**Kick-off: low retention pipette tip, 200 µL**

Laboratories that handle proteins and detergents lose sample as a film left inside the tip. We will make a low retention disposable tip for hand pipettes, for 1 to 200 µL and a single use. Volume is 50 million a year.

It must fit:
- **Pipette nose:** rigid, 4.75 mm across at its end, widening 0.07 mm per mm. It seats 7 mm into the tip.
- **Ejector sleeve:** stands 0.5 to 2 mm above the seated tip and travels 4 mm.
- **Racks:** holes at 9 mm pitch, 5.0 mm across in our tray and 5.8 mm in other racks. The floor is 40 mm below the plate's top face, and the lid leaves 18 mm above it. The point stays 1 mm off the floor, and neighbouring tips must not touch.

Targets:
- At least 5 mm of air between a 200 µL charge and the nose.
- Visual checks at 10, 50 and 100 µL, within 5%.
- 200 µL of water drawn in 2 s or less at 0.02 bar of suction.
- Reaches the floor of a 40 mm deep tube with the nose still above the tube's mouth. The last 8 mm enters a space 3 mm wide.
- Mounts with 30 N or less and ejects with 25 N or less. Some users push with 50 N, which must not damage the tip in either rack.
- No leak or drip with a full charge.
- Water and detergent solutions drain without a visible film.
- 0.35 g at most, since every tip becomes waste.
- Clear. Withstands water, ethanol, dilute bleach, and 121 °C steam for 15 minutes.

We are a laboratory plastics maker with clean-room moulding, extrusion, thermoforming, printing, assembly and packing. Outside firms supply tooling, machining, compounding, coating, rubber parts and filter media.

**Design reasoning**

**Where 200 µL ends**

The racks shape the outside before anything else does. Whatever hangs below the plate must pass a 5.0 mm hole and stay within 39 mm, so I take a body 4.8 mm across under a shoulder 38.5 mm above the point. That leaves 1.5 mm to the floor.

The bore has to put 200 µL in that length. A single straight taper from the orifice to 3.75 mm at a height of 36.3 mm would work, but the charge would stand about 40.4 mm high. I open the end cone faster instead, from 0.4 to 1.9 mm over the first 8.4 mm, then go on more gently through 2.45 mm at 19.3 mm and 3.0 mm at 28 mm. Summing the cones gives 176 µL up to 36.3 mm, and the full charge ends at about 38.3 mm. Up to the nose's end the bore only ever widens, so there is no ledge to hold liquid back.

The overall length follows. The nose takes the top 7 mm. With a 10 mm collar the tip would be 48.5 mm long and the nose would end at 41.5 mm, only 3.2 mm above the liquid. I make the collar 15.5 mm and the tip 54 mm. The nose then ends at 47 mm, with 8.7 mm of air below it.

The same cones place the graduations: the bore holds 10.0 µL at 8.4 mm, 50.7 µL at 19.3 mm and 101.6 µL at 28 mm. I mark them as small steps on the outside, 0.075 to 0.1 mm a side, so the wetted bore stays smooth and nothing needs printing.

The orifice is a compromise between filling speed and the drop left at the point. At 0.4 mm, 100 µL/s moves at 0.8 m/s, a velocity pressure of 0.3 kPa. The liquid column adds 0.4 kPa and friction in the cone about 0.1 kPa, against 2 kPa available. A 0.3 mm hole would triple the velocity pressure to 1.0 kPa. A larger hole would need a wider point, which holds a larger drop. With a 0.25 mm wall the point is 0.9 mm across.

**Gripping the nose with less than 30 N**

The obvious socket is a plain cone that touches the nose all the way down. With 0.04 mm of press on the diameter, the hoop strain is about 0.8% and the stress about 11 MPa. A 0.56 mm wall then presses at roughly 2.6 MPa over 109 mm². That is some 285 N of normal force, and about 80 N to push on. To get under 30 N the press would have to fall to about 0.015 mm, which leaves little to close over an oval or sunken wall.

So I let only two narrow rings grip. Two beads, 0.5 mm wide and 0.05 mm high, sit 4.5 and 5.4 mm below the mouth. Their crests lie on a cone of 5.2 mm at the top face, narrowing 0.07 mm per mm. The wall around them stands back and clears the seated nose by 0.03 mm a side. The nose meets the beads at 6.43 mm and reaches its 0.04 mm of press at 7 mm. I estimate 78 N of normal force, still to be tested. With friction of 0.25 and a half angle of 2°, mounting takes 78 × (0.25 + 0.035) = 22 N and ejection 78 × (0.25 − 0.035) = 17 N.

Two beads 0.9 mm apart would let the tip rock. A guide land between 0.5 and 1.5 mm below the mouth just meets the nose at full depth, so the tip is held over some 4 mm of length. The land also makes the force climb faster from there. I don't add a shelf under the nose as a stop: a nose 0.02 mm undersize must go 0.3 mm deeper for the same press, and a shelf at 7 mm would stop it with half of that.

**Standing in two racks**

The mounting push goes down through the collar into the plate. The collar is 5.1 mm across at its foot, so on its own it would sink into a 5.8 mm hole until the point hit the floor. A solid collar, 6.4 mm across at its foot and 7.2 mm at the top, would stand, but it takes the tip to 0.4 g. A thin flange at the shoulder would be light, but it is an undercut for a cavity that draws off over the point.

Six ribs running the full height of the collar avoid both problems. Their square feet reach 6.4 mm across and their crests lean out to 7.2 mm at the top, where they run into the rim. On our 5.0 mm hole the feet and collar bear on 3.1 mm², or 7 MPa at 22 N. On the 5.8 mm hole, even with the tip centred, only 0.3 mm of each foot bears: 6 × 0.3 × 0.46 = 0.83 mm², or 27 MPa against a yield of about 30. Four ribs would give 40 MPa and fail.

The rim is 7.4 mm across and 0.7 mm thick. It stiffens the mouth and gives the ejector a flat top.

**Resin, core and cavity**

Steam at 121 °C rules out polystyrene. Medical polypropylene withstands it, along with ethanol and bleach. It is clear enough in thin walls, and it stretches enough to strip off a core. For low retention I have a masterbatch dosed into the resin. A coating would be a further step on 50 million tips, and could come off into the sample.

At this volume the tip is injection moulded. With 32 cavities and an 8 s cycle, a year's output takes about 3,500 hours on one press. A cavity split lengthwise would leave a seam down to the orifice, so I use one that draws off over the point. Below the rim, every outside diameter must then fall toward the point, and the graduation steps and leaning ribs do. The ribs' flanks slope at 20°, which gives them draft as the crest leans.

One polished core forms the bore, and its end seats in a vented button at the point, which leaves the orifice open. The beads are undercuts on that core. Stripping stretches each by about 0.08 mm on 4.9 mm, or 1.7%, which polypropylene recovers from. The gate is on the rim's edge, away from seal and sample. Walls run from about 0.6 mm at the mouth to 0.25 mm at the point, though not evenly: there is a 0.41 mm neck just under the shoulder. The flow path is about 130 times the wall, so the resin must be a high-flow grade.

Only resin and masterbatch are bought in for the tip itself, and nothing is assembled. The line moulds the tips, strips them from the cores, cuts off the runners, inspects by camera, then racks or bags.

**Check against the memo**

- **Air under the nose:** met, 8.7 mm against the 5 mm asked.
- **Graduations:** met at nominal size, within 2% where 5% is allowed.
- **Smallest charge:** 1 µL stands about 2.8 mm high in the end cone. How much of it stays behind at the point is to be tested before release.
- **Filling:** met by calculation, under 1 kPa of the 2 kPa for a 2 s fill.
- **Reach:** met in tubes with a mouth wider than 6.5 mm, since the ribs enter it by 1.5 mm. The point is 47 mm below the nose's end, for a tube 40 mm deep, and the last 8 mm is under 2.4 mm across, for a 3 mm space.
- **Rack room:** met. The point clears the floor by 1.5 mm, with 1 mm needed, and 15.5 mm stands above the plate, where the lid leaves 18 mm. Rims clear each other by 0.6 mm even if two tips shift toward each other in 5.8 mm holes.
- **Mounting and ejection force:** to be tested. For friction of 0.2 to 0.3 I expect 18 to 26 N on and 13 to 21 N off.
- **Ejector travel:** met. At least 2 mm of push remains after the gap, and the grip is gone after 0.57 mm.
- **50 N push:** in our tray the feet hold, at 16 MPa; the socket's stretch at that push is to be tested. Missed in the 5.8 mm rack, where the feet see 60 MPa.
- **Leak and drip:** to be tested. The plastic behind each rib sinks as it cools. I expect about 3 µm, and estimate that the beads still seal over 5 µm but not 7.
- **Film, steam and chemicals:** the resin is chosen for them; to be tested.
- **Clarity:** to be confirmed on first mouldings.
- **Mass:** met, 0.3 g (317 mm³ at 0.9 mg/mm³ is 0.29 g, and the limit is 0.35 g).

The 5.8 mm rack is the weak spot. The feet dent above about 25 N, so even a normal push at high friction, 26 N, can mark them. The body can also shift 0.5 mm in that hole, which takes one or two feet off the plate and overloads others. Feet 6.8 mm across would still see about 31 MPa at 50 N, and would put more plastic behind the seal. So before release there must be more feet, reaching further out but no broader, their number and reach to be worked out for 50 N with the tip hard against one side of a 5.8 mm hole. That uses up some of the 0.06 g in hand and calls for a wider tube mouth, and the sink behind the beads must be tested with the new ribs. The model doesn't have this change yet: it still has six ribs, with feet reaching 6.4 mm across.

design.py (build123d, millimetres) builds the pieces and their assembly, and ends with product, the parts list, where each made piece names the folder of its shop programs. Its other words: bodies: what moves as one, the first standing still; order: each copy with the way it comes from, and how far; yearly: how many are made in a year; spec: the ratings, loads, sizes and flows of such a product.

FILE: design.py
"""Low retention pipette tip, 200 µL: one clear polypropylene moulding."""
from math import atan, degrees, radians, tan

from build123d import *


# Outside; heights are measured from the point
LENGTH = 54
RIM_D, RIM_T, RIM_EDGE = 7.4, 0.7, 0.2
RIM_Z = LENGTH - RIM_T
COLLAR_TOP_Z, SHOULDER_Z = LENGTH - RIM_T / 2, 38.5  # collar and ribs run into the rim
COLLAR_TOP_D, COLLAR_FOOT_D = 6.5, 5.1
BODY_D, POINT_D = 4.8, 0.9
MARKS = [(8.4, 2.4, 2.6), (19.3, 3.25, 3.4), (28, 3.85, 4.05)]  # 10, 50 and 100 µL steps: height, diameter below, above
RIBS, RIB_CREST, RIB_FLANK = 6, 0.35, 20  # the flanks' angle and the crest's lean give the ribs their draft
RIB_TOP_D, RIB_FOOT_D = 7.2, 6.4  # collar of tip 200: the feet stand on tip hole 200 (5.8) or on the maker's closer 5 mm holes
RIB_BLEND = 0.1  # radius at the ribs' roots

# Socket for the universal 200 µL pipette nose (tip 200 on tip cone 200)
SOCKET_D, SOCKET_TAPER, SOCKET_DEPTH = 5.2, 0.07, 12  # the standard cone, on which the beads' crests lie
NOSE_SEAT, NOSE_PRESS = 7, 0.04  # the seated nose's depth, and its press on the diameter
NOSE_TOUCH = round(NOSE_SEAT - NOSE_PRESS / SOCKET_TAPER, 2)  # its depth as it meets the beads
LEAD_D, LEAD_DEPTH = 5.6, 0.5  # lead-in
GUIDE_DEPTH, GUIDE_RELIEF = 1.5, NOSE_PRESS / 2  # a land in the mouth just meets the seated nose and steadies it
BEAD_DEPTHS, BEAD_W = (4.5, 5.4), 0.5
BEAD_H, RELIEF_FROM, RELIEF_TO = 0.05, 3.5, 7.5  # the wall stands back by the beads' height, so only they are pressed

# Liquid chamber, without a ledge so that it drains
ORIFICE_D = 0.4
MARK_BORES = (1.9, 2.45, 3.0)
THROAT_Z, THROAT_D = 36.3, 3.75  # the taper changes in a faint ring under the shoulder

REST_Z, _, REST_D = MARKS[0]
TILT = degrees(atan((RIM_D - REST_D) / 2 / (RIM_Z + RIM_EDGE - REST_Z)))
LYING = Rot(0, TILT - 90, 0) * Pos(REST_D / 2, 0, -REST_Z) * Rot(0, 0, 180 - 180 / RIBS)


def socket(depth, relief=0):
    """Radius and height at a depth below the mouth, on the standard cone or relieved from it."""
    return (SOCKET_D - SOCKET_TAPER * depth) / 2 + relief, LENGTH - depth


def on_axis(z):
    return [round(v, 2) for v in (LYING * Pos(0, 0, z)).position]


def bore():
    """The passage from the orifice to the mouth."""
    chamber = [(d / 2, z) for d, (z, _, _) in zip(MARK_BORES, MARKS)]
    with BuildPart() as passage:
        with BuildSketch(Plane.XZ):
            Polygon((0, 0), (ORIFICE_D / 2, 0), *chamber, (THROAT_D / 2, THROAT_Z), socket(SOCKET_DEPTH),
                    socket(RELIEF_TO, BEAD_H), socket(RELIEF_FROM, BEAD_H),
                    socket(GUIDE_DEPTH, GUIDE_RELIEF), socket(LEAD_DEPTH, GUIDE_RELIEF),
                    (LEAD_D / 2, LENGTH), (0, LENGTH), align=None)
            for depth in BEAD_DEPTHS:
                upper, lower = socket(depth - BEAD_W / 2, BEAD_H), socket(depth + BEAD_W / 2, BEAD_H)
                with BuildLine():
                    ThreePointArc(upper, socket(depth), lower)
                    Line(lower, upper)
                make_face(mode=Mode.SUBTRACT)
        revolve(axis=Axis.Z)
    return passage.part


def rib():
    """One rib, rooted in the collar; its square foot passes the mounting push into the rack."""
    height = (RIB_FOOT_D - BODY_D) / 2
    root = RIB_CREST + 2 * height * tan(radians(RIB_FLANK))
    run = Vector((RIB_TOP_D - RIB_FOOT_D) / 2, 0, COLLAR_TOP_Z - SHOULDER_Z)
    with BuildPart() as bar:
        with BuildSketch(Plane.XY.offset(SHOULDER_Z)):
            with Locations(((RIB_FOOT_D - height) / 2, 0)):
                Trapezoid(root, height, 90 - RIB_FLANK, rotation=-90)
        extrude(amount=run.length, dir=run.normalized())
    return bar.part


def outside():
    """End cone, graduated body, ribbed collar and rim, before they are hollowed."""
    steps = [(d / 2, z) for z, below, above in MARKS for d in (below, above)]
    with BuildPart() as form:
        with BuildSketch(Plane.XZ):
            Polygon((0, 0), (POINT_D / 2, 0), *steps, (BODY_D / 2, SHOULDER_Z), (COLLAR_FOOT_D / 2, SHOULDER_Z),
                    (COLLAR_TOP_D / 2, COLLAR_TOP_Z), (0, COLLAR_TOP_Z), align=None)
        revolve(axis=Axis.Z)
        # Ribs, blended into the collar
        with PolarLocations(0, RIBS):
            add(rib())
        panels = form.faces().filter_by(GeomType.CONE).filter_by_position(Axis.Z, SHOULDER_Z, LENGTH)
        fillet(panels.edges().sort_by(SortBy.LENGTH)[-2 * RIBS:], RIB_BLEND)
        # Rim, on which the pipette's ejector pushes
        with BuildSketch(Plane.XZ) as rim:
            with Locations((0, RIM_Z)):
                Rectangle(RIM_D / 2, RIM_T, align=Align.MIN)
            fillet(rim.vertices().group_by(Axis.X)[-1], RIM_EDGE)
        revolve(axis=Axis.Z)
    return form.part


def make_tip():
    with BuildPart() as tip:
        add(outside())
        add(bore(), mode=Mode.SUBTRACT)
    return tip.part


if __name__ == "__main__":
    tip = make_tip()
    assembly = Compound(children=[
        LYING * tip,  # Tip-1
    ])

product = {
    "name": "Low retention pipette tip, 200 µL",
    "yearly": 50_000_000,
    "pieces": {"Tip": {"folder": "tip", "material": "PP medical", "finish": "clear"}},
    "bodies": {"tip": ["Tip-1"]},
    "order": [{"put": ["Tip-1"]}],
    "spec": {
        "size": [LENGTH, RIM_D, RIM_D],
        "grams": 0.3,
        "mates": [["Tip-1", "tip 200"]],
        "wetted": ["Tip-1"],
        "meets": ["water", "ethanol", "bleach", "autoclave"],
        "range_c": [4, 121],
        # Suction that draws 200 µL in a second
        "flows": [{"of": "water", "bar": 0.02, "in": on_axis(0.5), "out": on_axis(RIM_Z), "bore": ORIFICE_D}],
        "acts": [
            # The nose stretches the two beads like hoops, and is home when it meets the land in the mouth
            {"act": "tip on", "mate": "tip cone 200", "from": 0, "to": NOSE_SEAT,
             "grip": "Tip-1", "at": on_axis(LENGTH - NOSE_SEAT / 2), "by": ["Tip-1"],
             "curve": [[0, 0], [NOSE_TOUCH, 0], [NOSE_SEAT, 22]], "source": "worked"},
            {"act": "lift from rack", "mate": "tip hole 200", "from": 0, "to": 40,
             "grip": "Tip-1", "at": on_axis(LENGTH - NOSE_SEAT),
             "curve": [[0, 0.003], [40, 0.003]], "source": "worked"},
            {"act": "tip eject", "mate": "tip cone 200", "from": NOSE_SEAT, "to": 0,
             "grip": "Tip-1", "at": on_axis(LENGTH), "by": ["Tip-1"],
             "curve": [[NOSE_SEAT, 17], [NOSE_TOUCH, 0], [0, 0]], "source": "worked"},
        ],
    },
}
